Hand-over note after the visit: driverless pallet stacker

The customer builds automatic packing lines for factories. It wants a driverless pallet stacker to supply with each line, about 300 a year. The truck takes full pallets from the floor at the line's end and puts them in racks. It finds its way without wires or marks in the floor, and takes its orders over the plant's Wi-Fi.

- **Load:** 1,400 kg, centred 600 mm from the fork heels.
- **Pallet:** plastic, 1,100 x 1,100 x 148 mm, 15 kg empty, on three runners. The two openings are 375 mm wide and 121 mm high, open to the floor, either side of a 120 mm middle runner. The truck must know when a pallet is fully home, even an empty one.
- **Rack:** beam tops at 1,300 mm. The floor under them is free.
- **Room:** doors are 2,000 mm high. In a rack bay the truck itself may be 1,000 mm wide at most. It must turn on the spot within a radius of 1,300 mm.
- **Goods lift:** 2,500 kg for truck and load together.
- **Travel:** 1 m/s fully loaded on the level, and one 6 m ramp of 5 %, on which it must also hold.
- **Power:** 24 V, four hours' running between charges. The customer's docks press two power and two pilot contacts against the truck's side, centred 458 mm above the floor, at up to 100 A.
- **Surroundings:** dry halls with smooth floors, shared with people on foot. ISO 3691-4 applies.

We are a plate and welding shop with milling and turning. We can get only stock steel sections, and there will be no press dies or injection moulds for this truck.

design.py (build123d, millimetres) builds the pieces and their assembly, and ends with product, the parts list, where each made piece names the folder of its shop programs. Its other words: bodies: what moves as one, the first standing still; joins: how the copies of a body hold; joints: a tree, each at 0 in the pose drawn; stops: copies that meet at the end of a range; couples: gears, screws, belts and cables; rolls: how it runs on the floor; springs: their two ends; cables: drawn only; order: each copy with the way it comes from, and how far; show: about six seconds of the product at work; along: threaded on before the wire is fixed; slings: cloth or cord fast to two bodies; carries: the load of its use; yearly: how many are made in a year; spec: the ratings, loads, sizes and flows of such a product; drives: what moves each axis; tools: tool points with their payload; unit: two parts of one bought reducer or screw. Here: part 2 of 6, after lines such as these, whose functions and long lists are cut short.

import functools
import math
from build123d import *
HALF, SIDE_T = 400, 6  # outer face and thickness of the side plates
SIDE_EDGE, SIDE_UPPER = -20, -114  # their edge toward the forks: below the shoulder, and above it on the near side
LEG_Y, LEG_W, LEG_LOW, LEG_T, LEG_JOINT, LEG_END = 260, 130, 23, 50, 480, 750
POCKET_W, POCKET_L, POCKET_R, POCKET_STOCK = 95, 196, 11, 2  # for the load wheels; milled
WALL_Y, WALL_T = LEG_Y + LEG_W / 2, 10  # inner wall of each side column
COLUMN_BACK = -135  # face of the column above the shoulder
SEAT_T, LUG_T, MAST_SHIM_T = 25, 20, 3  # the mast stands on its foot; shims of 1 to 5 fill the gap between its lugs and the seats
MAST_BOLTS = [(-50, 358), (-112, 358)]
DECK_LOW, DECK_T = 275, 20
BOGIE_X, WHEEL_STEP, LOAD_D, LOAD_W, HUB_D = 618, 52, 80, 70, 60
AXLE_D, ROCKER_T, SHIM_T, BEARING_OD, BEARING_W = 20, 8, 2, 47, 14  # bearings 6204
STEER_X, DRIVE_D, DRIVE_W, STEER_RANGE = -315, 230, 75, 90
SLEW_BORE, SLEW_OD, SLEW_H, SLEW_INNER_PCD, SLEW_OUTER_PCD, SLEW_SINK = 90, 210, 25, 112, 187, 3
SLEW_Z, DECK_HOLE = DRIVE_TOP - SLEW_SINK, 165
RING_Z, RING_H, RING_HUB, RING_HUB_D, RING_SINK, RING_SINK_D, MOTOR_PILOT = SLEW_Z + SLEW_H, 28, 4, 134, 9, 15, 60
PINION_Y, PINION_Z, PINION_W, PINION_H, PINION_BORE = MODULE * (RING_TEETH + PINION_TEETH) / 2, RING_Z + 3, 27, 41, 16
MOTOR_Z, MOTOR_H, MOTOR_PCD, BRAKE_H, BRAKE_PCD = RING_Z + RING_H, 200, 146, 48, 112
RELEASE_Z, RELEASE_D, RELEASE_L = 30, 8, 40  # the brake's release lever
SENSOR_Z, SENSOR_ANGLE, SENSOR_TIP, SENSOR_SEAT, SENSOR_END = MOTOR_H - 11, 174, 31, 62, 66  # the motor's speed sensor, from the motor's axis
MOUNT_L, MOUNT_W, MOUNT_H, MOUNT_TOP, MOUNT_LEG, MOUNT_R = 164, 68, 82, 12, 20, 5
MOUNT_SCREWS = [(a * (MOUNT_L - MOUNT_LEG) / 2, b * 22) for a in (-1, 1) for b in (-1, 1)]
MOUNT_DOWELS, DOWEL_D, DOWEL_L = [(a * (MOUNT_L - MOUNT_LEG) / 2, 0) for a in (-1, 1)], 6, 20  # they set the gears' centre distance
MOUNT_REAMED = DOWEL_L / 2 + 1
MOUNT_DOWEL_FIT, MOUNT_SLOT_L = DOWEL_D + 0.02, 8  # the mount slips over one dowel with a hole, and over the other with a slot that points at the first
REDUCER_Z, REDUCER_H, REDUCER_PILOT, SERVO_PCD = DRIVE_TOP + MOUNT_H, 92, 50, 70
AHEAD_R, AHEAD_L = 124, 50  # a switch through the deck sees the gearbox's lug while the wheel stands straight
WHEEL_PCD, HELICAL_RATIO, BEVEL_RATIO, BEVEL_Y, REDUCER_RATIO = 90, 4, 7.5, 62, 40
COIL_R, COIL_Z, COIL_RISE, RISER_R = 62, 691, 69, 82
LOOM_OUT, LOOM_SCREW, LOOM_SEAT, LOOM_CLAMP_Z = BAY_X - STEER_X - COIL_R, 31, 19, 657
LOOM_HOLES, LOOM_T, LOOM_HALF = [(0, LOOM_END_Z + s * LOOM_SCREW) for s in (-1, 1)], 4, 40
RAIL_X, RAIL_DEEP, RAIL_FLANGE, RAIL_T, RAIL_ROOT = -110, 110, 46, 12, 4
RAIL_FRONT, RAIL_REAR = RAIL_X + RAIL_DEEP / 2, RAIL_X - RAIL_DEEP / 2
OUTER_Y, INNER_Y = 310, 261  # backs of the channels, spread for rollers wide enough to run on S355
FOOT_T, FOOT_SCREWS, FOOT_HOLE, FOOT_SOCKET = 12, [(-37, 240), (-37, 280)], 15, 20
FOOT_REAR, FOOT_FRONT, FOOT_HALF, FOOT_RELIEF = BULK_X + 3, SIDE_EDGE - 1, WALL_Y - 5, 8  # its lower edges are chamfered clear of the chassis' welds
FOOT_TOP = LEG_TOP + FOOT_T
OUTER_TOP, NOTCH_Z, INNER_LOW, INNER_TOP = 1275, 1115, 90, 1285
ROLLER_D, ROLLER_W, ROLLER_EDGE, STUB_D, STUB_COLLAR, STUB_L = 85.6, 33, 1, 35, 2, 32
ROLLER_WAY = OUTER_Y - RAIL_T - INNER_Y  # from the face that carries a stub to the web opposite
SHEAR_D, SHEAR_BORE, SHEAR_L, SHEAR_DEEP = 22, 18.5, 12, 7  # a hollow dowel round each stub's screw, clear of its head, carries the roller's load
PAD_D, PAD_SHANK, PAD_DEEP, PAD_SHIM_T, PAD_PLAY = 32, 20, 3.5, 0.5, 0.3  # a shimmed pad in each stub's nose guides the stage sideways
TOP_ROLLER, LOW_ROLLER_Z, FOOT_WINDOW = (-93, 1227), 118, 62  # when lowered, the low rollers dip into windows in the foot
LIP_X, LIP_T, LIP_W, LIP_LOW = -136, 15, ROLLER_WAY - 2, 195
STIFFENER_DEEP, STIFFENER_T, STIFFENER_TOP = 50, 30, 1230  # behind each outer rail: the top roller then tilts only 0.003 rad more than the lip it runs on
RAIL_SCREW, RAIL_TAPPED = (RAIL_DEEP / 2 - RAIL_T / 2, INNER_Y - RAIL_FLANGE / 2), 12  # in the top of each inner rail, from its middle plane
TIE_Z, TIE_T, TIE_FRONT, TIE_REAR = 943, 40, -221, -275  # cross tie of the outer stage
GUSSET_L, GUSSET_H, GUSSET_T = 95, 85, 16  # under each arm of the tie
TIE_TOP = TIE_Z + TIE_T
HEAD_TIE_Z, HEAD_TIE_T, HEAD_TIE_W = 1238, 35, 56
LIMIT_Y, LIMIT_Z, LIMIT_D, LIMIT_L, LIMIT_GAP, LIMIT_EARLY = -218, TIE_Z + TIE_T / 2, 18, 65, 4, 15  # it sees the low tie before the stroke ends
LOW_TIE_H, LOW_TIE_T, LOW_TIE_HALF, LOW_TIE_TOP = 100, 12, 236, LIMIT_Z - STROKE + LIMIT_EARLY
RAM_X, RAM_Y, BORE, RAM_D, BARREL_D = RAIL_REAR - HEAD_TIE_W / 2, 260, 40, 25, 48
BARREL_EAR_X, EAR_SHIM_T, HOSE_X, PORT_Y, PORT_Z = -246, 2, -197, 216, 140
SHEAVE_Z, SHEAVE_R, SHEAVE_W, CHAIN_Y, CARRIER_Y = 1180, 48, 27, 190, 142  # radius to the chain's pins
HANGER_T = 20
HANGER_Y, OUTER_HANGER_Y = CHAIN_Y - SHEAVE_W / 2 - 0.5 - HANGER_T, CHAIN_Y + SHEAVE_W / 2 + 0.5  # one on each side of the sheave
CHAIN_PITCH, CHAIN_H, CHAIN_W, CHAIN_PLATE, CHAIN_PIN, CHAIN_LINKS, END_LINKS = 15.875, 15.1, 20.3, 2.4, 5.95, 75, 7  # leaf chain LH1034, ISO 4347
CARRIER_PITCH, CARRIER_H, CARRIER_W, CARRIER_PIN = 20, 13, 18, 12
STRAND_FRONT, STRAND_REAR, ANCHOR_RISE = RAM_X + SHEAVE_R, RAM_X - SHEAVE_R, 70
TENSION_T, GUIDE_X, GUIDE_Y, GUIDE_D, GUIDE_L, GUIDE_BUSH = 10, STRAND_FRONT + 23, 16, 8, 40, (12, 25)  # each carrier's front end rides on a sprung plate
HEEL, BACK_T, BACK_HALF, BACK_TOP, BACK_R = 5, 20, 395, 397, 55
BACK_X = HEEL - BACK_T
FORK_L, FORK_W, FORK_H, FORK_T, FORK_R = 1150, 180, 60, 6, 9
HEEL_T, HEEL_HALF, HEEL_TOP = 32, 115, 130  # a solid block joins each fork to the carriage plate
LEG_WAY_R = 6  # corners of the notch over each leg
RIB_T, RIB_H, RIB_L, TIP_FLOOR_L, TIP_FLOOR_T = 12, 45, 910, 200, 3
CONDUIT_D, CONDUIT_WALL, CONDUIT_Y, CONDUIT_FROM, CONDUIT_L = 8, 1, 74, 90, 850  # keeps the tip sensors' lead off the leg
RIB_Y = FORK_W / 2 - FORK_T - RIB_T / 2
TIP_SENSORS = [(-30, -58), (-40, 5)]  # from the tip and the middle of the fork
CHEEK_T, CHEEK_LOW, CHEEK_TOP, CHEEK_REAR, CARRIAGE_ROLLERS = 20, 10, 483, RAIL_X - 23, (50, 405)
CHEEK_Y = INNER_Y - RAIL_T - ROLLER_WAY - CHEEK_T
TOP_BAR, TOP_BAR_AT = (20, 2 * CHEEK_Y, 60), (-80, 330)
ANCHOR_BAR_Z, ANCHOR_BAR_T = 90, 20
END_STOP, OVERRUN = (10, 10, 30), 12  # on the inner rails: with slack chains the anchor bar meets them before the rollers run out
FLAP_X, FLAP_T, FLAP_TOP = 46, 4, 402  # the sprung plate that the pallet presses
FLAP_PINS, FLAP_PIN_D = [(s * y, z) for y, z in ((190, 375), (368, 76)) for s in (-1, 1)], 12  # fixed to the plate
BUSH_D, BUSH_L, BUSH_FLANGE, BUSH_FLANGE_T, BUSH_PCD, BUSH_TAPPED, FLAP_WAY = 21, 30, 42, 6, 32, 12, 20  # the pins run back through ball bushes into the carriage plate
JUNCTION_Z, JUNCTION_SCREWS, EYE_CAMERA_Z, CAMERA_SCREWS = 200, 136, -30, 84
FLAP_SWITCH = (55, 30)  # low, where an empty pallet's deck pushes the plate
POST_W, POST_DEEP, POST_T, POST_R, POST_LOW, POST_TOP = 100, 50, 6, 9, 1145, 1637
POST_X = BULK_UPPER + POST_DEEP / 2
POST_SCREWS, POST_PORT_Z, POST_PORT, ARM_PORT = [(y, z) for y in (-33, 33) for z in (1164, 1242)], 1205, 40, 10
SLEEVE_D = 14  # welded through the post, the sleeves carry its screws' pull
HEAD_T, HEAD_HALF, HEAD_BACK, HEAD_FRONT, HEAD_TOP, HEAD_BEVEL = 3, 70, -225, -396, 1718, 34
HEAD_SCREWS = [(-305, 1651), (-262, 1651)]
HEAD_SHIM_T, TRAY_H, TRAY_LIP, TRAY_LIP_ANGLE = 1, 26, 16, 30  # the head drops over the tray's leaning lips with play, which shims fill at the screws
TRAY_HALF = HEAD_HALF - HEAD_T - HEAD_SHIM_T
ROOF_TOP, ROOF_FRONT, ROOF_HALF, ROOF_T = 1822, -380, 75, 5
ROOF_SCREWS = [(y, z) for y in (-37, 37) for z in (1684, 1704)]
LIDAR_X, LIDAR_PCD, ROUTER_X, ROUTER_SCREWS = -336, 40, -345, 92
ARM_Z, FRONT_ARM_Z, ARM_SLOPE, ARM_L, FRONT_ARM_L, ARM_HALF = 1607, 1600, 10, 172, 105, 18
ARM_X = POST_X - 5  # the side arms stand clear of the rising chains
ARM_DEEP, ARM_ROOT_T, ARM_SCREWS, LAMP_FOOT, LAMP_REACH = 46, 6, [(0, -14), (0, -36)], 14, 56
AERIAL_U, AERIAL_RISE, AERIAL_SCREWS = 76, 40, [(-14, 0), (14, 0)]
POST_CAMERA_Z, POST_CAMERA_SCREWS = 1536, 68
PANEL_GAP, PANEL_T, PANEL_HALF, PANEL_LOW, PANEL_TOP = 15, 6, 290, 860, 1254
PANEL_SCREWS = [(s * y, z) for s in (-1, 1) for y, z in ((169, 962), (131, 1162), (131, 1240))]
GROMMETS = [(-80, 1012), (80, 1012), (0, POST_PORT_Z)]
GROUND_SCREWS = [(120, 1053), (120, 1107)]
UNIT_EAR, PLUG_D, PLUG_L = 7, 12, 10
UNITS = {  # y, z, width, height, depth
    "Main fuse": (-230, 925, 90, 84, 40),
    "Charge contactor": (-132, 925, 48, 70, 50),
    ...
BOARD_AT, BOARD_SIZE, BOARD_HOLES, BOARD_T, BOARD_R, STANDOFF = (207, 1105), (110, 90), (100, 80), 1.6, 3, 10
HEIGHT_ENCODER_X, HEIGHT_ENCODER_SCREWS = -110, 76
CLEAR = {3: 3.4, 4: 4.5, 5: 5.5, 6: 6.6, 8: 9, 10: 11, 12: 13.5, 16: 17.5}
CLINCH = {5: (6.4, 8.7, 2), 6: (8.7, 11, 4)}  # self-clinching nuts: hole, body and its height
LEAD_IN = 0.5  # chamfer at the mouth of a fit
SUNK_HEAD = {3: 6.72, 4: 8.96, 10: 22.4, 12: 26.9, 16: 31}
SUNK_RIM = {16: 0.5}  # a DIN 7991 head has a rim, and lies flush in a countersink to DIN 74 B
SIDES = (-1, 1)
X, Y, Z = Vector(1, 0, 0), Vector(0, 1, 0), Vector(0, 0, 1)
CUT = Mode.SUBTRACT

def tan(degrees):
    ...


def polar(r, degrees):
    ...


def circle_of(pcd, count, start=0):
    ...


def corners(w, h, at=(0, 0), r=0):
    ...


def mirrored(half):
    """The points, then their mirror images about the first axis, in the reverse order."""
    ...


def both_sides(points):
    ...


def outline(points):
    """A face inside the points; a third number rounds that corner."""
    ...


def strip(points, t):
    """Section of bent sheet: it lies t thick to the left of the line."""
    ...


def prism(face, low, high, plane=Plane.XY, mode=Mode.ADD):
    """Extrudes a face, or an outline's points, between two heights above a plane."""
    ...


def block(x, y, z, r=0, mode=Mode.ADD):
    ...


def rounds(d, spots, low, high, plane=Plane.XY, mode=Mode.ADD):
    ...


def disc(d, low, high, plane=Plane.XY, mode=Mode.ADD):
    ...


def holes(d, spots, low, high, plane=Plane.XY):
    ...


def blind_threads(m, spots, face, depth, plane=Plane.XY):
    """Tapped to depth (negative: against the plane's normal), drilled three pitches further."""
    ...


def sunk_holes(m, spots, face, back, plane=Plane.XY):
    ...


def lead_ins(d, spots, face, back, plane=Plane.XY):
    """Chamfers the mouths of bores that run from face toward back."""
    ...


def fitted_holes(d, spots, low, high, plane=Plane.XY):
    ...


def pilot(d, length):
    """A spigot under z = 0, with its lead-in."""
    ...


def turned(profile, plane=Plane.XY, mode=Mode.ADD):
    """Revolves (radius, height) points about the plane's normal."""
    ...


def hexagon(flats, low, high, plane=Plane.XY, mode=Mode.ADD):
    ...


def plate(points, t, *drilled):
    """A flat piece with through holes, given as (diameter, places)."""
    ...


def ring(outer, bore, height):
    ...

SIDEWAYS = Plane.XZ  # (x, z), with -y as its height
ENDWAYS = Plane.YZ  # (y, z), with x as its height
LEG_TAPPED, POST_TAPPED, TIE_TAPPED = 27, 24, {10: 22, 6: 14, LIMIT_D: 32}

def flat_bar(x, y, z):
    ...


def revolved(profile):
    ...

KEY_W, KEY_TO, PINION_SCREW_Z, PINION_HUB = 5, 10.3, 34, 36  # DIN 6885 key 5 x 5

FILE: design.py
def make_steering_mount():
    with BuildPart() as mount:
        block((-MOUNT_L / 2, MOUNT_L / 2), (-MOUNT_W / 2, MOUNT_W / 2), (0, MOUNT_H))
        prism(corners(MOUNT_L - 2 * MOUNT_LEG, 2 * (MOUNT_H - MOUNT_TOP), r=MOUNT_R), -MOUNT_W, MOUNT_W, SIDEWAYS, CUT)
        disc(REDUCER_PILOT, 0, MOUNT_H, mode=CUT)
        lead_ins(REDUCER_PILOT, [(0, 0)], MOUNT_H, 0)
        holes(MOUNT_DOWEL_FIT, MOUNT_DOWELS[:1], 0, MOUNT_REAMED)
        holes(DOWEL_D - 0.3, MOUNT_DOWELS, 0, MOUNT_REAMED + 3)
        lead_ins(MOUNT_DOWEL_FIT, MOUNT_DOWELS[:1], 0, MOUNT_H)
        with BuildSketch():
            with Locations(MOUNT_DOWELS[1]):
                SlotOverall(MOUNT_SLOT_L, MOUNT_DOWEL_FIT)
        extrude(amount=MOUNT_REAMED, mode=CUT)
        chamfer(mount.edges(Select.LAST).group_by(Axis.Z)[0], LEAD_IN)
        holes(CLEAR[8], MOUNT_SCREWS, 0, MOUNT_H)
        holes(5, circle_of(SERVO_PCD, 4, 45), MOUNT_H - MOUNT_TOP, MOUNT_H)
    return mount.part


LOOM_FACE = LOOM_OUT - RISER_R  # of the bracket's upright, from the steering axis
LOOM_BRACKET_HOLES = [(s * LOOM_SCREW, LOOM_CLAMP_Z - MOTOR_Z - MOTOR_H - BRAKE_H) for s in SIDES]


def make_loom_bracket():
    """It lies under the brake's screws, and carries the leads' clamp round with the motor."""
    t, top = LOOM_T, LOOM_BRACKET_HOLES[0][1] + 10
    with BuildPart() as bracket:
        prism(strip([(LOOM_FACE, top), (LOOM_FACE, 0, 2 * t), (70, 0)], t), -70, 70, SIDEWAYS)
        with BuildSketch():
            Circle(64)
            Rectangle(-LOOM_FACE, 2 * LOOM_HALF, align=(Align.MAX, Align.CENTER))
            SlotOverall(90, 66, rotation=90, mode=CUT)  # round the encoder
        extrude(amount=top, mode=Mode.INTERSECT)
        holes(CLEAR[6], circle_of(BRAKE_PCD, 3), 0, t)
        prism(corners(30, 14, (13, 23), 5), LOOM_FACE, LOOM_FACE + t, ENDWAYS, CUT)  # the encoder's leads
        holes(5, LOOM_BRACKET_HOLES, LOOM_FACE, LOOM_FACE + t, ENDWAYS)
    return bracket.part


# ======== Mast
def channel(back, low, high, side):
    """A rail whose back is at y = back and whose flanges point to the middle."""
    block((RAIL_REAR, RAIL_FRONT), (side * back, side * (back - RAIL_FLANGE)), (low, high))
    block((RAIL_REAR + RAIL_T, RAIL_FRONT - RAIL_T), (side * (back - RAIL_T), 0), (low, high), RAIL_ROOT, CUT)


def outer_rail(side):
    with BuildPart() as rail:
        channel(OUTER_Y, FOOT_TOP, OUTER_TOP, side)
        block((RAIL_X, RAIL_FRONT), (side * (OUTER_Y - RAIL_T), side * (OUTER_Y - RAIL_FLANGE)), (NOTCH_Z, OUTER_TOP), mode=CUT)  # the top roller goes in here
        sunk_holes(16, [TOP_ROLLER], -side * OUTER_Y, -side * (OUTER_Y - RAIL_T), SIDEWAYS)
        holes(SHEAR_D, [TOP_ROLLER], -side * OUTER_Y, -side * (OUTER_Y - RAIL_T), SIDEWAYS)
    return rail.part


def make_near_outer_rail():
    return outer_rail(-1)


def make_far_outer_rail():
    return outer_rail(1)


def make_rail_stiffener():
    return flat_bar(STIFFENER_DEEP, STIFFENER_T, STIFFENER_TOP - TIE_TOP)


RAIL_HOLES = [(RAIL_X + s * RAIL_SCREW[0], -RAIL_SCREW[1]) for s in SIDES]  # in both flanges, since one piece serves both sides


def make_inner_rail():
    with BuildPart() as rail:
        channel(INNER_Y, INNER_LOW, INNER_TOP, -1)
        sunk_holes(16, [(RAIL_X, LOW_ROLLER_Z)], INNER_Y - RAIL_T, INNER_Y, SIDEWAYS)
        holes(SHEAR_D, [(RAIL_X, LOW_ROLLER_Z)], INNER_Y - RAIL_T, INNER_Y, SIDEWAYS)
        blind_threads(6, RAIL_HOLES, INNER_TOP, -RAIL_TAPPED)
    return rail.part


def make_rail_lip():
    return flat_bar(LIP_T, LIP_W, INNER_TOP - LIP_LOW)


HEIGHT_ENCODER_HOLES = [(HEIGHT_ENCODER_X, s * HEIGHT_ENCODER_SCREWS / 2) for s in SIDES]


def mast_foot_blank():
    toe = [(RAIL_FRONT + 10, 205, 8), (FOOT_FRONT, 222, 8), (FOOT_FRONT, FOOT_HALF, 8)]
    half = [*toe, (FOOT_REAR, FOOT_HALF, 15), (FOOT_REAR, 200, 8), (RAIL_REAR, 180, 20)]
    with BuildPart() as blank:
        prism(mirrored(half), 0, FOOT_T)
        holes(FOOT_SOCKET, both_sides([(RAM_X, RAM_Y)]), 0, FOOT_T)  # of the cylinders
        holes(FOOT_HOLE, both_sides(FOOT_SCREWS), 0, FOOT_T)
        for s in SIDES:  # the rails are welded to it from outside only
            block((RAIL_X - FOOT_WINDOW / 2, RAIL_X + FOOT_WINDOW / 2), (s * (INNER_Y - 2), s * (OUTER_Y - RAIL_T)), (0, FOOT_T), 2, CUT)
    return blank.part


def make_mast_foot():
    with BuildPart() as foot:
        add(mast_foot_blank())
        prism([(FOOT_REAR, 0), (FOOT_REAR + FOOT_RELIEF, 0), (FOOT_REAR, FOOT_RELIEF)], -FOOT_HALF, FOOT_HALF, SIDEWAYS, CUT)
        for s in SIDES:
            prism([(s * FOOT_HALF, 0), (s * (FOOT_HALF - FOOT_RELIEF), 0), (s * FOOT_HALF, FOOT_RELIEF)], FOOT_REAR, FOOT_FRONT, ENDWAYS, CUT)
        holes(5, HEIGHT_ENCODER_HOLES, 0, FOOT_T)
    return foot.part


BRACKET_FOOT = 18  # from a cable carrier's middle to the screws of its end brackets


def bracket_holes(x):
    return both_sides([(x, CARRIER_Y + s * BRACKET_FOOT) for s in SIDES])


GUIDES = [(GUIDE_X, s * GUIDE_Y) for s in SIDES]  # about a carrier's middle plane
GUIDE_HOLES = both_sides([(x, CARRIER_Y + y) for x, y in GUIDES])
TIE_HOLES = {10: both_sides([(BARREL_EAR_X, RAM_Y)]), 6: bracket_holes(STRAND_REAR)}


TIE_ARM = RAM_Y + BARREL_D / 2 + 4  # inner edge of the arms that reach round the cylinders


def make_mast_tie():
    half = [(TIE_FRONT, TIE_ARM, 8), (RAIL_REAR, TIE_ARM), (RAIL_REAR, WALL_Y - 5, 4), (TIE_REAR, WALL_Y - 5, 30)]
    with BuildPart() as tie:
        prism(mirrored(half), 0, TIE_T)
        holes(CLEAR[12], both_sides([(STRAND_REAR, CHAIN_Y)]), 0, TIE_T)
        for m, spots in TIE_HOLES.items():
            blind_threads(m, spots, TIE_T, -TIE_TAPPED[m])
        holes(LIMIT_D, [(LIMIT_Y, TIE_T / 2)], TIE_FRONT - TIE_TAPPED[LIMIT_D], TIE_FRONT, ENDWAYS)  # M18 x 1
        holes(LIMIT_D - 1, [(LIMIT_Y, TIE_T / 2)], TIE_REAR, TIE_FRONT, ENDWAYS)
    return tie.part


def make_tie_gusset():
    return plate([(0, 0), (-GUSSET_L, 0), (-GUSSET_L, -10), (-10, -GUSSET_H), (0, -GUSSET_H)], GUSSET_T)


TENSION_HOLES = [(STRAND_FRONT, s * BRACKET_FOOT) for s in SIDES]


def make_tension_plate():
    rear, front = STRAND_FRONT - 11, GUIDE_X + 12
    with BuildPart() as slide:
        block((rear, front), (-BRACKET_FOOT - 10, BRACKET_FOOT + 10), (0, TENSION_T), r=5)
        holes(6, TENSION_HOLES, 0, TENSION_T)
        holes(GUIDE_BUSH[0], GUIDES, 0, TENSION_T)
        lead_ins(GUIDE_BUSH[0], GUIDES, TENSION_T, 0)
    return slide.part


TENSION_SPRING_OD, TENSION_SPRING_WIRE, TENSION_SPRING_COILS, TENSION_SPRING_FREE = 15, 1.2, 6, 35  # the pair pulls the carrier with 18 to 54 N
TENSION_SPRING_L = GUIDE_L - 1.6 - TENSION_T


def make_tension_spring():
    return ring(TENSION_SPRING_OD, TENSION_SPRING_OD - 2 * TENSION_SPRING_WIRE, TENSION_SPRING_L)


def make_mast_shim():
    return plate(corners(MAST_BOLTS[0][0] - MAST_BOLTS[1][0] + 36, 52, (sum(x for x, _ in MAST_BOLTS) / 2, MAST_BOLTS[0][1]), 5), MAST_SHIM_T, (20, MAST_BOLTS))


def make_mast_lug():
    rear, front, edge = COLUMN_BACK + 3, SIDE_EDGE - 8, HALF - SIDE_T - 6
    return plate([(rear, OUTER_Y), (RAIL_FRONT - 4, OUTER_Y), (front, WALL_Y + 10, 10), (front, edge, 10), (rear, edge, 10)], LUG_T, (CLEAR[16], MAST_BOLTS))


def make_head_tie():
    with BuildPart() as tie:
        with BuildSketch():
            SlotCenterToCenter(2 * RAM_Y - 10, HEAD_TIE_W, rotation=90)
            with Locations((-HEAD_TIE_W / 2, 0)):
                RectangleRounded(24, 2 * ROOF_HALF + 40, 6, mode=CUT)  # passes the sensor head
        extrude(amount=HEAD_TIE_T)
        sunk_holes(12, both_sides([(0, RAM_Y)]), HEAD_TIE_T, 0)
    return tie.part


def make_low_tie():
    return flat_bar(LOW_TIE_T, 2 * LOW_TIE_HALF, LOW_TIE_H)


def make_carriage_stop():
    return flat_bar(*END_STOP)


PIN_SEAT, PIN_SPINDLE, PIN_THREAD, PULLEY_W, SHEAVE_BUSH = 25, 20, 22, 24, (28, 25)


def make_sheave_hanger():
    half, rise = HEAD_TIE_W / 2 - 2, HEAD_TIE_Z - SHEAVE_Z
    return plate([(-half, rise), (-half, -30, 20), (half, -30, 20), (half, rise)], HANGER_T, (PIN_SEAT, [(0, 0)]))


DISH_R, DISH_DEEP = 38, 4  # in the pulley's inboard face
PIN_END = HANGER_Y - CARRIER_Y + PULLEY_W / 2 - DISH_DEEP + 0.5  # the pin's length inboard of the hanger
PIN_HEAD = OUTER_HANGER_Y + HANGER_T - HANGER_Y


def sheave_pin_profile():
    """From the tip to the head; z = 0 at the inboard hanger's inner face. It slides through that hanger and the bush, and is tight in the outboard one."""
    seat, journal, spindle, step = PIN_SEAT / 2 + 0.02, PIN_SEAT / 2 - 0.025, PIN_SPINDLE / 2 - 0.08, PIN_HEAD - HANGER_T
    return [(spindle - 0.5, -PIN_END), (spindle, 0.5 - PIN_END), (spindle, -1.5), (journal - 0.5, -1.5), (journal, -0.5), (journal, step - 0.4),
            (seat, step), (seat, PIN_HEAD), (16, PIN_HEAD), (16, PIN_HEAD + 4)]


def make_sheave_pin():
    with BuildPart() as pin:
        turned([(0, -PIN_END), *sheave_pin_profile(), (0, PIN_HEAD + 4)])
        blind_threads(10, [(0, 0)], -PIN_END, PIN_THREAD)
    return pin.part


WHEEL_RIM = SHEAVE_R + 5
SHEAVE_SIZES = SHEAVE_W, SHEAVE_BUSH[0], CHAIN_W + 1.2, SHEAVE_R - CHAIN_H / 2  # width, bore, and the groove's width and radius
PULLEY_SIZES = PULLEY_W, PIN_SPINDLE, CARRIER_W + 1, SHEAVE_R - CARRIER_H / 2


def wheel_mouth(width, bore, dished):
    """From the upper face into the bore."""
    floor = width / 2 - DISH_DEEP * dished
    return [*[(DISH_R, width / 2), (DISH_R - DISH_DEEP, floor)] * dished, (bore / 2 + 0.5, floor), (bore / 2, floor - 0.5)]


def grooved_wheel(width, bore, groove_w, groove_r, dished=False):
    half, rim = width / 2, WHEEL_RIM
    tread = mirrored([(rim - 0.5, half), (rim, half - 0.5), (rim, groove_w / 2), (groove_r, groove_w / 2)])
    return revolved([*reversed(wheel_mouth(width, bore, dished)), *tread, (bore / 2 + 0.5, -half), (bore / 2, 0.5 - half)])


def make_chain_sheave():
    return grooved_wheel(*SHEAVE_SIZES)


def make_carrier_pulley():
    return grooved_wheel(*PULLEY_SIZES, dished=True)


ROLLER_RACE, STUB_THREAD = 25, 16  # width of a roller's inner ring
STUB_GROOVE, STUB_GROOVE_W = 33, 1.6  # for DIN 471 35 x 1.5
STUB_PROFILE = [(STUB_D / 2 - 0.5, STUB_L), (STUB_D / 2 + 0.005, STUB_L - 0.5), (STUB_D / 2 + 0.005, STUB_COLLAR), (22, STUB_COLLAR), (22, 0)]


def counterbore(d, face, floor):
    """From the mouth to the floor, with its lead-in."""
    return [(d / 2 + LEAD_IN, face), (d / 2, face + math.copysign(LEAD_IN, floor - face)), (d / 2, floor)]


PAD_SEAT, SHEAR_SEAT = counterbore(PAD_SHANK, STUB_L, STUB_L - PAD_DEEP), counterbore(SHEAR_D, 0, SHEAR_DEEP)


def make_roller_stub():
    with BuildPart() as stub:
        turned([(STUB_THREAD / 2, STUB_L - PAD_DEEP), *reversed(PAD_SEAT), *STUB_PROFILE, *SHEAR_SEAT, (STUB_THREAD / 2, SHEAR_DEEP)])
        turned(corners(STUB_D - STUB_GROOVE, STUB_GROOVE_W, (STUB_D / 2, STUB_COLLAR + ROLLER_RACE + STUB_GROOVE_W / 2)), mode=CUT)
    return stub.part


PAD_T = ROLLER_WAY - STUB_L - PAD_SHIM_T - PAD_PLAY
PAD_PROFILE = [(PAD_SHANK / 2 - 0.5, -PAD_DEEP), (PAD_SHANK / 2 + 0.04, 0.5 - PAD_DEEP), (PAD_SHANK / 2 + 0.04, 0), (PAD_D / 2, 0), (PAD_D / 2, PAD_T)]


def make_thrust_pad():
    return revolved([(0, -PAD_DEEP), *PAD_PROFILE, (0, PAD_T)])


def stub_dowel_profile():
    """z = 0 on the plate: it slides into the stub, and is tight in the plate."""
    slip, tight, end = SHEAR_D / 2 - 0.02, SHEAR_D / 2 + 0.02, SHEAR_DEEP - SHEAR_L
    return [(slip - LEAD_IN, SHEAR_DEEP), (slip, SHEAR_DEEP - LEAD_IN), (slip, 0.4), (tight, 0), (tight, end + LEAD_IN), (tight - LEAD_IN, end)]


def make_stub_dowel():
    return revolved([(SHEAR_BORE / 2, SHEAR_DEEP), *stub_dowel_profile(), (SHEAR_BORE / 2, SHEAR_DEEP - SHEAR_L)])


# ======== Carriage
CAMERA_HOLES = [(s * CAMERA_SCREWS / 2, EYE_CAMERA_Z) for s in SIDES]
JUNCTION_HOLES = [(s * JUNCTION_SCREWS / 2, JUNCTION_Z) for s in SIDES]
BUSH_SCREWS = circle_of(BUSH_PCD, 4, 45)
BUSH_HOLES = [(y + u, z + v) for y, z in FLAP_PINS for u, v in BUSH_SCREWS]


def leg_way(y):
    """The notch that lets the lowered carriage straddle a leg."""
    return corners(2 * RIB_Y - RIB_T, 2 * (FORK_H - FORK_T), (y, -FORK_H), LEG_WAY_R)


def make_carriage_plate():
    with BuildPart() as back:
        prism([(-BACK_HALF, -FORK_H, 10), (BACK_HALF, -FORK_H, 10), (BACK_HALF, BACK_TOP, BACK_R), (-BACK_HALF, BACK_TOP, BACK_R)], 0, BACK_T)
        for s in SIDES:
            prism(leg_way(s * LEG_Y), 0, BACK_T, mode=CUT)
        holes(FLAP_WAY, FLAP_PINS, 0, BACK_T)
        blind_threads(4, BUSH_HOLES, BACK_T, -BUSH_TAPPED)
        holes(12, [FLAP_SWITCH], 0, BACK_T)
        holes(5, CAMERA_HOLES + JUNCTION_HOLES, 0, BACK_T)
        holes(FLAP_WAY, [(0, EYE_CAMERA_Z)], 0, BACK_T)  # the camera's lead
    return back.part


def make_roller_cheek():
    shape = [(BACK_X, CHEEK_LOW), (BACK_X, 320), (-62, CHEEK_TOP), (CHEEK_REAR, CHEEK_TOP, 10), (CHEEK_REAR, CHEEK_LOW, 10)]
    return plate(shape, CHEEK_T, (SHEAR_D, [(RAIL_X, z) for z in CARRIAGE_ROLLERS]))

def make_anchor_bar():
    outer, inner, end = CHEEK_Y + CHEEK_T, CHAIN_Y - 20, RAIL_REAR + 3  # of the ears that take the chain anchors
    shape = mirrored([(BACK_X, CHEEK_Y), (CHEEK_REAR, CHEEK_Y), (CHEEK_REAR, outer), (end, outer, 3), (end, inner, 3), (CHEEK_REAR, inner, 10)])
    with BuildPart() as bar:
        prism(shape, 0, ANCHOR_BAR_T)
        holes(CLEAR[12], both_sides([(STRAND_FRONT, CHAIN_Y)]), 0, ANCHOR_BAR_T)
        holes(6, GUIDE_HOLES, 0, ANCHOR_BAR_T)
        holes(5, [(HEIGHT_ENCODER_X, 0)], 0, ANCHOR_BAR_T)
        prism(corners(30, 130, (BACK_X - 30, 0), 10), 0, ANCHOR_BAR_T, mode=CUT)  # cable way
    return bar.part


def make_top_bar():
    return flat_bar(*TOP_BAR)


FORK_WINDOW = corners(POCKET_L, LOAD_W + 14, (BOGIE_X - HEEL, 0), 15)  # over the load wheels


def make_fork():
    half = FORK_W / 2
    section = [(half, -FORK_H), (half, 0, FORK_R + FORK_T), (-half, 0, FORK_R + FORK_T), (-half, -FORK_H)]
    with BuildPart() as fork:
        prism(strip(section, FORK_T), HEEL_T, FORK_L, ENDWAYS)
        prism(FORK_WINDOW, -FORK_T, 0, mode=CUT)
    return fork.part


def make_fork_rib():
    return flat_bar(RIB_L, RIB_T, RIB_H)


def make_heel_block():
    half = [(-FORK_H, HEEL_HALF), (15, HEEL_HALF, 20), (HEEL_TOP, 40, 20)]
    with BuildPart() as heel:  # its face stops the pallet plate
        prism([(y, z, *r) for z, y, *r in mirrored(half)], 0, HEEL_T)
        prism(leg_way(0), 0, HEEL_T, mode=CUT)
    return heel.part


def make_fork_conduit():
    return ring(CONDUIT_D, CONDUIT_D - 2 * CONDUIT_WALL, CONDUIT_L)


TIP_SENSOR_HOLES = [(s * 9, 0) for s in SIDES]
TIP_SCREWS = [(x + u, y) for x, y in TIP_SENSORS for u, _ in TIP_SENSOR_HOLES]


def make_tip_floor():
    with BuildPart() as floor:
        prism(corners(TIP_FLOOR_L, FORK_W - 2 * FORK_T, (-TIP_FLOOR_L / 2, 0)), 0, TIP_FLOOR_T)
        sunk_holes(3, TIP_SCREWS, 0, TIP_FLOOR_T)
    return floor.part


def make_pallet_plate():
    half = BACK_HALF - 1
    return plate([(-half, 8, 10), (half, 8, 10), (half, FLAP_TOP, BACK_R), (-half, FLAP_TOP, BACK_R)], FLAP_T, (CLEAR[6], FLAP_PINS))


FLAP_PIN_L, FLAP_PIN_TAPPED = FLAP_X - HEEL, 13


def make_plate_pin():
    """Ground shaft, tapped at both ends: for the plate, and for the washer that stops it behind the bush."""
    r = FLAP_PIN_D / 2
    with BuildPart() as pin:
        turned([(0, 0), (r - LEAD_IN, 0), (r, LEAD_IN), (r, FLAP_PIN_L - LEAD_IN), (r - LEAD_IN, FLAP_PIN_L), (0, FLAP_PIN_L)])
        blind_threads(6, [(0, 0)], FLAP_PIN_L, -FLAP_PIN_TAPPED)
        blind_threads(6, [(0, 0)], 0, FLAP_PIN_TAPPED)
    return pin.part


FLAP_SPRING_OD, FLAP_SPRING_WIRE, FLAP_SPRING_COILS, FLAP_SPRING_FREE = 24.5, 1.4, 10, 45  # the four give 13 N at rest and 17 N where the switch trips
FLAP_SPRING_L = FLAP_PIN_L - BUSH_FLANGE_T


def make_plate_spring():
    return ring(FLAP_SPRING_OD, FLAP_SPRING_OD - 2 * FLAP_SPRING_WIRE, FLAP_SPRING_L)


# ======== Sensor post and head
ARM_PORT_Z = ARM_Z + 16  # the projectors' leads enter the post here
SIDE_ARM_HOLES, FRONT_ARM_HOLES = [(ARM_X - POST_X, ARM_Z + z) for _, z in ARM_SCREWS], [(0, FRONT_ARM_Z + z) for _, z in ARM_SCREWS]
SIDE_PORTS = [(ARM_X - POST_X, ARM_PORT_Z)]
POST_CAMERA_HOLES = [(s * POST_CAMERA_SCREWS / 2, POST_CAMERA_Z) for s in SIDES]


def make_post():
    face, side = POST_DEEP / 2, POST_W / 2
    with BuildPart() as post:
        prism(corners(POST_DEEP, POST_W, r=POST_R), POST_LOW, POST_TOP)
        prism(corners(POST_DEEP - 2 * POST_T, POST_W - 2 * POST_T, r=POST_R - POST_T), POST_LOW, POST_TOP, mode=CUT)
        holes(SLEEVE_D, POST_SCREWS, -face, face, ENDWAYS)
        holes(6, SIDE_ARM_HOLES, -side, side, SIDEWAYS)
        holes(ARM_PORT, SIDE_PORTS, -side, side, SIDEWAYS)
        holes(POST_PORT, [(0, POST_PORT_Z)], -face, 0, ENDWAYS)
        holes(6, FRONT_ARM_HOLES, -face, 0, ENDWAYS)
        holes(ARM_PORT, [(0, ARM_PORT_Z), (0, POST_CAMERA_Z)], -face, 0, ENDWAYS)
        holes(5, POST_CAMERA_HOLES, -face, 0, ENDWAYS)
    return post.part


def make_post_sleeve():
    return ring(SLEEVE_D, CLEAR[8], POST_DEEP)


ROUTER_HOLES = [(ROUTER_X, s * ROUTER_SCREWS / 2) for s in SIDES]
AERIAL_WAYS = [(-312, s * 36) for s in SIDES]


def make_head_tray():
    half, t, (rise, lean) = TRAY_HALF, HEAD_T, polar(TRAY_LIP, TRAY_LIP_ANGLE)
    flange = [(half, POST_TOP, 2 * t), (half, POST_TOP + TRAY_H, 2 * t), (half - lean, POST_TOP + TRAY_H + rise)]
    section = [*((-y, *rest) for y, *rest in reversed(flange)), *flange]
    with BuildPart() as tray:
        prism(strip(section, t), HEAD_FRONT + t + 1, HEAD_BACK - t - 1, ENDWAYS)
        prism(corners(POST_DEEP - 16, POST_W - 30, (POST_X, 0), 6), POST_TOP, POST_TOP + t, mode=CUT)
        holes(3, ROUTER_HOLES, POST_TOP, POST_TOP + t)
        holes(8, AERIAL_WAYS, POST_TOP, POST_TOP + t)
        holes(CLINCH[5][0], HEAD_SCREWS, -half, half, SIDEWAYS)
    return tray.part


HEAD_LINE = [(HEAD_BACK, POST_TOP), (HEAD_BACK, HEAD_TOP, 2 * HEAD_T), (HEAD_FRONT + HEAD_BEVEL, HEAD_TOP, 2 * HEAD_T), (HEAD_FRONT, HEAD_TOP - HEAD_BEVEL, 2 * HEAD_T), (HEAD_FRONT, POST_TOP)]
LIDAR_SCREWS = [(LIDAR_X + u, v) for u, v in circle_of(LIDAR_PCD, 3)]


def make_head_shell():
    half = HEAD_HALF - HEAD_T
    with BuildPart() as shell:
        prism(strip(HEAD_LINE, HEAD_T), -half, half, SIDEWAYS)
        holes(CLEAR[4], LIDAR_SCREWS, HEAD_TOP - HEAD_T, HEAD_TOP)
        holes(16, [(LIDAR_X, 0)], HEAD_TOP - HEAD_T, HEAD_TOP)
        holes(CLINCH[6][0], ROOF_SCREWS, HEAD_BACK - HEAD_T, HEAD_BACK, ENDWAYS)
    return shell.part


def make_head_cheek():
    with BuildPart() as cheek:
        add(plate(HEAD_LINE, HEAD_T, (CLEAR[5], HEAD_SCREWS)))
        with BuildSketch():
            with Locations((-312, 1692)):
                with GridLocations(14, 0, 8, 1):
                    SlotOverall(36, 4, rotation=55)  # vents
        extrude(amount=HEAD_T, mode=CUT)
    return cheek.part


def make_lidar_roof():
    t, face = ROOF_T, HEAD_BACK + ROOF_T
    half = [(1672, 55, 5), (1722, 55, 5), (1722, 22, 8), (ROOF_TOP - 31, 22, 8), (ROOF_TOP - 31, ROOF_HALF, 5), (ROOF_TOP + 1, ROOF_HALF)]
    with BuildPart() as roof:
        prism(strip([(face, 1672), (face, ROOF_TOP, 2.5 * t), (ROOF_FRONT, ROOF_TOP)], t), -ROOF_HALF, ROOF_HALF, SIDEWAYS)
        prism([(y, z, *r) for z, y, *r in mirrored(half)], ROOF_FRONT, face, ENDWAYS, Mode.INTERSECT)
        holes(CLEAR[6], ROOF_SCREWS, HEAD_BACK, face, ENDWAYS)
    return roof.part


ON_ARM = Plane(origin=(0, 0, 0), x_dir=(1, 0, tan(ARM_SLOPE)), z_dir=(-tan(ARM_SLOPE), 0, 1))  # the arm's top face


def lamp_arm(length, webs, aerial_holes=()):
    """Reaches along +x from its root plate: a flat top with a tapered web on one or both sides."""
    t, bend, start = HEAD_T, 2 * HEAD_T, ARM_ROOT_T / math.cos(math.radians(ARM_SLOPE))
    on_web = lambda u, down: (lambda p: (p.X, p.Z))(ON_ARM.from_local_coords((u, 0, -down)))
    web = [(ARM_ROOT_T, -ARM_DEEP), on_web(length, 22), on_web(length, bend), on_web(start, bend), (ARM_ROOT_T, -12)]
    edge = lambda s: [(s * ARM_HALF, 0, bend), (s * ARM_HALF, -bend)] if s in webs else [(s * ARM_HALF, 0)]
    with BuildPart() as arm:
        prism(strip([*reversed(edge(1)), *edge(-1)], t), start, length, Plane(ON_ARM.origin, Y, ON_ARM.x_dir))
        for s in webs:
            prism(web, -s * ARM_HALF, -s * (ARM_HALF - t), SIDEWAYS)
        holes(CLEAR[6], [(length - LAMP_FOOT, 0)], -t, 0, ON_ARM)
        if aerial_holes:
            holes(CLEAR[4], aerial_holes, -t, 0, ON_ARM)
    return arm.part


AERIAL_HOLES = [(AERIAL_U + u, v) for u, v in AERIAL_SCREWS]


def make_side_lamp_arm():
    """Open toward the forks, as is the far one."""
    return lamp_arm(ARM_L, [-1], AERIAL_HOLES)


def make_far_lamp_arm():
    return lamp_arm(ARM_L, [1], AERIAL_HOLES)


def make_front_lamp_arm():
    return lamp_arm(FRONT_ARM_L, SIDES)


def make_arm_root():
    return plate(corners(2 * ARM_HALF + 4, ARM_DEEP + 6, (0, 1 - ARM_DEEP / 2), 2), ARM_ROOT_T, (CLEAR[6], ARM_SCREWS))


def make_aerial_bracket():
    t = HEAD_T
    with BuildPart() as bracket:
        prism(strip([(ARM_HALF, AERIAL_RISE), (-24, AERIAL_RISE, 2 * t), (-24, 0, 2 * t), (10, 0)], t), -22, 22, ENDWAYS)
        disc(12.5, AERIAL_RISE - t, AERIAL_RISE, mode=CUT)
        holes(CLEAR[4], AERIAL_SCREWS, 0, t)
    return bracket.part


# ======== Electrical panel
def unit_screws(name):
    y, z, width = UNITS[name][:3]
    return [(y + s * (width / 2 + UNIT_EAR), z) for s in SIDES]


UNIT_HOLES = [spot for name in UNITS for spot in unit_screws(name)]
BOARD_POSTS = corners(*BOARD_HOLES, BOARD_AT)


def make_panel():
    with BuildPart() as panel:
        prism(corners(2 * PANEL_HALF, PANEL_TOP - PANEL_LOW, (0, (PANEL_TOP + PANEL_LOW) / 2), 10), 0, PANEL_T)
        holes(CLEAR[8], PANEL_SCREWS, 0, PANEL_T)
        holes(5, UNIT_HOLES, 0, PANEL_T)
        holes(3, BOARD_POSTS, 0, PANEL_T)
        holes(34, GROMMETS, 0, PANEL_T)
        prism(corners(30, 90, (GROUND_SCREWS[0][0], 1080), 6), 0, PANEL_T, mode=CUT)  # round the ground bar
    return panel.part


def make_io_board():
    return plate(corners(*BOARD_SIZE, r=BOARD_R), BOARD_T, (3.2, corners(*BOARD_HOLES)))


# ======== Standard parts
@functools.cache
def screw(kind, m, length):
    """The face that bears on the work is at z = 0, the shank points to -z."""
    r, tip = m / 2, min(0.6, 0.12 * m)
    shank = [(0, -length), (r - tip, -length), (r, tip - length)]
    with BuildPart() as part:
        if kind == "cap":
            head = {3: 5.5, 4: 7, 5: 8.5, 6: 10, 8: 13, 10: 16, 12: 18}[m] / 2
            turned([*shank, (r, 0), (head, 0), (head, 0.9 * m), (head - 0.1 * m, m), (0, m)])
            hexagon(0.8 * m, 0.45 * m, m, mode=CUT)
        elif kind == "button":
            head, high = {3: 5.7, 4: 7.6, 5: 9.5, 6: 10.5, 8: 14}[m] / 2, 0.55 * m
            turned([*shank, (r, 0), (head, 0), (head, 0.15 * high), (0.8 * head, 0.62 * high), (0.42 * head, high), (0, high)])
            hexagon(0.6 * m, 0.3 * high, high, mode=CUT)
        elif kind == "sunk":
            seat, rim = SUNK_HEAD[m] / 2, SUNK_RIM.get(m)
            edge = [(seat - rim, -rim), (seat - rim, 0)] if rim else [(seat, 0)]
            turned([*shank, (r, r - seat), *edge, (0, 0)])
            hexagon(0.65 * m, -0.35 * m, 0, mode=CUT)
        elif kind == "hex":
            flats, high = {8: (13, 5.3), 10: (16, 6.4), 16: (24, 10)}[m]
            turned([*shank, (r, 0), (0, 0)])
            hexagon(flats, 0, high)
        else:
            turned([*shank, (r, 0), (0, 0)])
            hexagon(0.5 * m, -0.7 * m, 0, mode=CUT)
    return part.part


def nut(flats, m, height, flange=0):
    with BuildPart() as part:
        hexagon(flats, 0, height)
        if flange:
            turned([(0, 0), (flange / 2, 0), (flange / 2, 1.8), (flats / 2, 3.5), (0, 3.5)])
        disc(m, 0, height, mode=CUT)
    return part.part


def make_nylon_nut():
    with BuildPart() as part:  # ISO 7040 M8
        hexagon(13, 0, 6.8)
        turned([(0, 6.8), (6.1, 6.8), (5.2, 9.2), (0, 9.2)])
        disc(8, 0, 9.2, mode=CUT)
    return part.part


def clinch_nut(m):
    hole, body, height = CLINCH[m]
    return revolved([(m / 2, -0.9), (hole / 2, -0.9), (hole / 2, 0), (body / 2, 0), (body / 2, height), (m / 2, height)])


def make_roller_circlip():
    groove, t, lug, width, hole, wide, gap = 33, 1.5, 5.6, 3.9, 2.5, 5, 5  # DIN 471 35 x 1.5, on its groove's floor
    inner, across = groove / 2, (gap + wide) / 2
    with BuildPart() as clip:
        with BuildSketch() as flat:
            with Locations((0, 0.2 * width)):
                Circle(inner + 0.8 * width)
            with Locations((-across, -0.6 * inner), (across, -0.6 * inner)):
                Rectangle(wide, inner + lug, align=(Align.CENTER, Align.MAX))
            Circle(inner + lug, mode=Mode.INTERSECT)
            Circle(inner, mode=CUT)
            Rectangle(gap, inner + 2 * lug, align=(Align.CENTER, Align.MAX), mode=CUT)
            fillet(flat.vertices(), 0.15 * width)
            down = math.sqrt((inner + lug - hole) ** 2 - across**2)
            with Locations((-across, -down), (across, -down)):
                Circle(hole / 2, mode=CUT)
        extrude(amount=t)
    return clip.part


def make_dowel():
    r = DOWEL_D / 2
    return revolved([(0, 0), (r - 0.6, 0), (r, 0.6), (r, DOWEL_L - 0.6), (r - 0.6, DOWEL_L), (0, DOWEL_L)])


def make_guide_screw():
    r = GUIDE_D / 2
    with BuildPart() as guide:  # ISO 7379
        turned([(0, -11), (2.4, -11), (3, -10.4), (3, -2.6), (2.3, -2.6), (2.3, 0), (r, 0), (r, GUIDE_L), (6.5, GUIDE_L), (6.5, GUIDE_L + 5.5), (0, GUIDE_L + 5.5)])
        hexagon(4, GUIDE_L + 2.2, GUIDE_L + 5.5, mode=CUT)
    return guide.part


def make_plate_bush():
    with BuildPart() as bush:
        disc(BUSH_FLANGE, 0, BUSH_FLANGE_T)
        disc(BUSH_D, 0, BUSH_L)
        disc(FLAP_PIN_D + 0.04, 0, BUSH_L, mode=CUT)
        holes(CLEAR[4], BUSH_SCREWS, 0, BUSH_FLANGE_T)
    return bush.part


def spring_pin(d, length):
    """ISO 8752, as it sits in its hole; from z = 0 down."""
    r, wall = d / 2, 0.2 * d
    with BuildPart() as pin:
        turned([(r - wall, 0), (r - wall / 2, 0), (r, -wall), (r, wall - length), (r - wall / 2, -length), (r - wall, -length)])
        block((-0.06 * d, 0.06 * d), (-d, 0), (-length, 0), mode=CUT)
    return pin.part


def make_split_pin():
    """ISO 1234 1.6 x 10, opened behind a pin of 6 whose axis is y; square wire."""
    leg = [(0.6, 3.1), (0.6, -3.2), (5.7, -6.1), (5.4, -6.7)]
    with BuildPart() as pin:
        prism([*leg, (0, -3.7), *((-x, z) for x, z in reversed(leg))], -0.5, 0.5, SIDEWAYS)
        rounds(2.8, [(0, 4.3)], -0.5, 0.5, SIDEWAYS)
        holes(1.4, [(0, 4.4)], -0.5, 0.5, SIDEWAYS)
    return pin.part


def make_eye_bolt():
    with BuildPart() as bolt:  # M12, with the sizes of DIN 580
        turned([(0, -20), (5, -20), (6, -19), (6, 0), (15, 0), (15, 4.5), (4, 10), (0, 10)])
        with Locations(Location((0, 0, 26), (90, 0, 0))):
            Torus(21, 6)
    return bolt.part


def grommet(hole, wall):
    """Its flange lies on z = 0, its lip behind the wall."""
    r, bore = hole / 2, 0.38 * hole
    return revolved([(bore, -wall - 2), (r - 0.3, -wall - 2), (r + 0.04 * hole, -wall), (r, -wall), (r, 0), (1.25 * r, 0), (1.25 * r, 1.5), (bore, 1.5)])


def make_standoff():
    with BuildPart() as post:
        hexagon(5.5, 0, STANDOFF)
        disc(3, -6, 0)
        disc(3, STANDOFF - 7, STANDOFF, mode=CUT)
    return post.part


# ======== Bought units: drive
def make_load_hub():
    seat, end, floor = BEARING_OD / 2 - 0.007, LOAD_W / 2, LOAD_W / 2 - BEARING_W
    return revolved(mirrored([(HUB_D / 2, end), (seat + 0.5, end), (seat, end - 0.5), (seat, floor), (20, floor)]))


def make_load_tread():
    return revolved(mirrored([(HUB_D / 2, LOAD_W / 2), (LOAD_D / 2, LOAD_W / 2 - 0.5, 3)]))


def make_slew_outer_ring():
    with BuildPart() as race:
        turned([(78, 0), (SLEW_OD / 2 - 1, 0), (SLEW_OD / 2 - 0.03, 1), (SLEW_OD / 2 - 0.03, SLEW_H), (78, SLEW_H), (78, 18), (73, SLEW_H / 2), (78, 7)])
        holes(CLEAR[8], circle_of(SLEW_OUTER_PCD, 12, 15), 0, SLEW_H)
        holes(14, circle_of(SLEW_OUTER_PCD, 12, 15), SLEW_H - 8.6, SLEW_H)
    return race.part


def make_slew_inner_ring():
    with BuildPart() as race:
        turned([(SLEW_BORE / 2, 0), (77.9, 0), (77.9, 6.95), (72.85, SLEW_H / 2), (77.9, 18.05), (77.9, SLEW_H), (SLEW_BORE / 2, SLEW_H)])
        fitted_holes(SLEW_BORE, [(0, 0)], 0, SLEW_H)
        holes(CLEAR[8], circle_of(SLEW_INNER_PCD, 12), 0, SLEW_H)
    return race.part


AXLE_PLANE = Plane((0, 0, DRIVE_D / 2), x_dir=X, z_dir=Y)  # about the drive wheel's axis
INPUT_LOW, INPUT_TOP, ROTOR_END, BEVEL_LOW = 244, MOTOR_Z - 15, MOTOR_Z - 45, 155


def make_gearbox_case():
    with BuildPart() as case:
        turned([(0, 45), (78, 45), (78, 105, 12), (0, 105)], AXLE_PLANE)  # bevel stage
        block((-52, 52), (45, 100), (DRIVE_D / 2, 262), r=14)
        disc(134, 236, 262)  # helical stage
        rounds(110, [(0, BEVEL_Y)], 236, 262)
        disc(134, 262, SLEW_Z)
        disc(SLEW_BORE, SLEW_Z, SLEW_Z + 10)
        block((-AHEAD_R - 7, -40), (-14, 14), (256, DECK_LOW - 3))  # meets the steering stops
        blind_threads(8, circle_of(SLEW_INNER_PCD, 12), SLEW_Z, -20)
        turned([(0, INPUT_LOW - 0.1), (13, INPUT_LOW - 0.1), (13, 259.9), (22.1, 259.9), (22.1, 275.1), (16.1, 275.1), (16.1, RING_Z), (0, RING_Z)], mode=CUT)
        turned([(0, 44), (25.05, 44), (25.05, 73.9), (65.1, 73.9), (65.1, 90.1), (0, 90.1)], AXLE_PLANE, CUT)
        holes(99, [(0, BEVEL_Y)], INPUT_LOW - 0.1, 258.1)
        holes(23.1, [(0, BEVEL_Y)], BEVEL_LOW - 0.1, INPUT_LOW)
    return case.part


def keyed_bore(d, key, low, high):
    disc(d, low, high, mode=CUT)
    block((0, d / 2 + 0.45 * key), (-key / 2, key / 2), (low, high), mode=CUT)


def keyed_shaft(d, key, low, high):
    disc(d - 0.02, low, high)
    block((0, d / 2 + 0.4 * key), (0.02 - key / 2, key / 2 - 0.02), (low + 2, high - 2))


def make_gearbox_input():
    with BuildPart() as shaft:
        disc(24.5, INPUT_LOW, 260)  # helical pinion
        disc(44, 260, 275)
        disc(32, 275, INPUT_TOP)
        keyed_bore(19, 6, ROTOR_END - 2, INPUT_TOP)
        lead_ins(19, [(0, 0)], INPUT_TOP, 0)
    return shaft.part


def make_bevel_shaft():
    return revolved([(0, BEVEL_LOW), (9, BEVEL_LOW), (11.5, 180), (11.5, INPUT_LOW), (49, INPUT_LOW), (49, 258), (0, 258)])


WHEEL_FACE, WHEEL_WEB, STUD_END = 30, 12, 2
WHEEL_STUDS = circle_of(WHEEL_PCD, 5, 90)


def make_gearbox_output():
    with BuildPart() as hub:
        turned([(0, 20), (27.5, 20), (27.5, WHEEL_FACE), (60, WHEEL_FACE), (60, 42), (25, 42), (25, 74), (65, 74), (65, 90), (0, 90)], AXLE_PLANE)
        rounds(12, WHEEL_STUDS, STUD_END, WHEEL_FACE, AXLE_PLANE)
    return hub.part


def make_drive_rim():
    half, web = DRIVE_W / 2, WHEEL_FACE - WHEEL_WEB
    with BuildPart() as rim:
        turned([(27.5, web), (82, web, 8), (84, -half), (95, -half), (95, half), (80, half), (76, WHEEL_FACE), (27.5, WHEEL_FACE)], AXLE_PLANE)
        holes(13, WHEEL_STUDS, web, WHEEL_FACE, AXLE_PLANE)
    return rim.part


def make_drive_tyre():
    with BuildPart() as tyre:
        turned(mirrored([(95, DRIVE_W / 2), (DRIVE_D / 2, DRIVE_W / 2 - 2, 7)]), AXLE_PLANE)
    return tyre.part


BRAKE_Z = MOTOR_Z + MOTOR_H
ENCODER_Z = BRAKE_Z + BRAKE_H
BRAKE_SCREWS, ENCODER_SCREWS = circle_of(BRAKE_PCD, 3), circle_of(70, 2, 90)
SENSOR_AXIS = Plane((0, 0, SENSOR_Z), x_dir=Z, z_dir=(*polar(1, SENSOR_ANGLE), 0))


def make_traction_stator():
    with BuildPart() as motor:
        disc(164, 0, 12)
        pilot(MOTOR_PILOT - 0.04, 6)
        turned([(0, 12), (62, 12), (62, 24), (65, 24), (65, MOTOR_H - 20), (64, MOTOR_H - 20), (64, MOTOR_H), (0, MOTOR_H)])
        block((-94, -55), (-32, 32), (MOTOR_H - 62, MOTOR_H - 22), r=6)  # terminal box
        holes(CLEAR[8], circle_of(MOTOR_PCD, 4, 45), 0, 12)
        blind_threads(6, BRAKE_SCREWS, MOTOR_H, -15)
        turned([(0, -7), (12.55, -7), (12.55, 29.9), (38, 29.9), (38, MOTOR_H - 29.9), (12.55, MOTOR_H - 29.9), (12.55, MOTOR_H + 1), (0, MOTOR_H + 1)], mode=CUT)
        disc(2 * SENSOR_TIP + 2, SENSOR_Z - 7, SENSOR_Z + 7, mode=CUT)  # room for the sensor's wheel
        disc(12, 0, SENSOR_SEAT, SENSOR_AXIS, CUT)
        disc(17, SENSOR_SEAT, SENSOR_END, SENSOR_AXIS, CUT)
    return motor.part


def make_speed_sensor():
    """Along its own axis, with z = 0 on the motor's."""
    with BuildPart() as sensor:
        disc(12, SENSOR_TIP, SENSOR_SEAT)
        hexagon(14, SENSOR_SEAT, SENSOR_END)
    return sensor.part


def make_traction_rotor():
    with BuildPart() as rotor:
        disc(75, 30, MOTOR_H - 30)
        disc(25, INPUT_TOP - MOTOR_Z, MOTOR_H + 0.2)
        disc(2 * SENSOR_TIP - 2, SENSOR_Z - 4, SENSOR_Z + 4)  # the speed sensor's toothed wheel
        keyed_shaft(19, 6, ROTOR_END - MOTOR_Z, INPUT_TOP - MOTOR_Z)
        keyed_shaft(20, 6, MOTOR_H, MOTOR_H + 22)
        keyed_shaft(12, 4, MOTOR_H + 22, MOTOR_H + BRAKE_H + 20)
    return rotor.part


def make_brake_body():
    with BuildPart() as brake:
        turned([(50, 0), (64, 0), (64, 16), (62, 16), (62, 17), (64, 17), (64, BRAKE_H, 2), (19, BRAKE_H), (19, 9.3), (50, 9.3)])
        holes(CLEAR[6], BRAKE_SCREWS, 0, BRAKE_H)
        blind_threads(4, ENCODER_SCREWS, BRAKE_H, -10)
        holes(RELEASE_D + 0.05, [(0, RELEASE_Z)], 44, 64, SIDEWAYS)
    return brake.part


def make_brake_lever():
    """A quarter turn draws the armature back, and its cam holds it there while the truck is pushed."""
    with BuildPart() as lever:
        rounds(RELEASE_D, [(0, RELEASE_Z)], 44.1, 65, SIDEWAYS)
        prism(corners(14, RELEASE_L + 7, (0, RELEASE_Z + 3.5 - RELEASE_L / 2), 6), 65, 70, SIDEWAYS)
    return lever.part


def make_brake_disc():
    with BuildPart() as friction:
        disc(96, 0.2, 9.2)
        disc(34, 9.2, 20)
        keyed_bore(20, 6, 0, 20)
    return friction.part


def make_encoder_case():
    with BuildPart() as case:
        block((-9, 9), (-41, 41), (0, 3), r=4)
        turned([(0, 0), (29, 0), (29, 34, 3), (0, 34)])
        holes(CLEAR[4], ENCODER_SCREWS, 0, 3)
        turned([(0, 0), (9.05, 0), (9.05, 15.9), (22, 15.9), (22, 21), (0, 21)], mode=CUT)
    return case.part


def make_encoder_disc():
    with BuildPart() as wheel:
        turned([(0, 1), (9, 1), (9, 16), (21, 16), (21, 20.8), (0, 20.8)])
        keyed_bore(12, 4, 0, 21)
    return wheel.part


SERVO_SCREWS = circle_of(SERVO_PCD, 4, 45)
SERVO_H = 112


def make_reducer_case():
    with BuildPart() as case:
        pilot(REDUCER_PILOT - 0.04, 5)
        block((-31, 31), (-31, 31), (0, 8), r=4)
        disc(60, 8, REDUCER_H - 16)
        prism(Rot(0, 0, 45) * outline(corners(60.5, 60.5, r=8)), REDUCER_H - 16, REDUCER_H)  # the servo stands turned, clear of the screws
        holes(CLEAR[5], SERVO_SCREWS, 0, 8)
        holes(4, circle_of(SERVO_PCD, 4), REDUCER_H - 16, REDUCER_H)
        turned([(0, -6), (10.05, -6), (10.05, 19.9), (24, 19.9), (24, 60.1), (12.05, 60.1), (12.05, REDUCER_H + 1), (0, REDUCER_H + 1)], mode=CUT)
    return case.part


OUTPUT_END = PINION_Z - REDUCER_Z + 0.5  # short of the pinion's face, so that the end screw clamps it on the shoulder


def make_reducer_output():
    shoulder = PINION_Z + PINION_H - REDUCER_Z
    with BuildPart() as shaft:
        keyed_shaft(PINION_BORE, KEY_W, OUTPUT_END, shoulder)
        blind_threads(6, [(0, 0)], OUTPUT_END, 16)
        disc(20, shoulder, 20)
        disc(47.8, 20, 52)  # planet carrier
    return shaft.part


def make_reducer_input():
    with BuildPart() as sun:
        disc(30, 52.2, 60)
        disc(24, 60, REDUCER_H - 3)
        keyed_bore(14, 5, REDUCER_H - 28, REDUCER_H)
    return sun.part
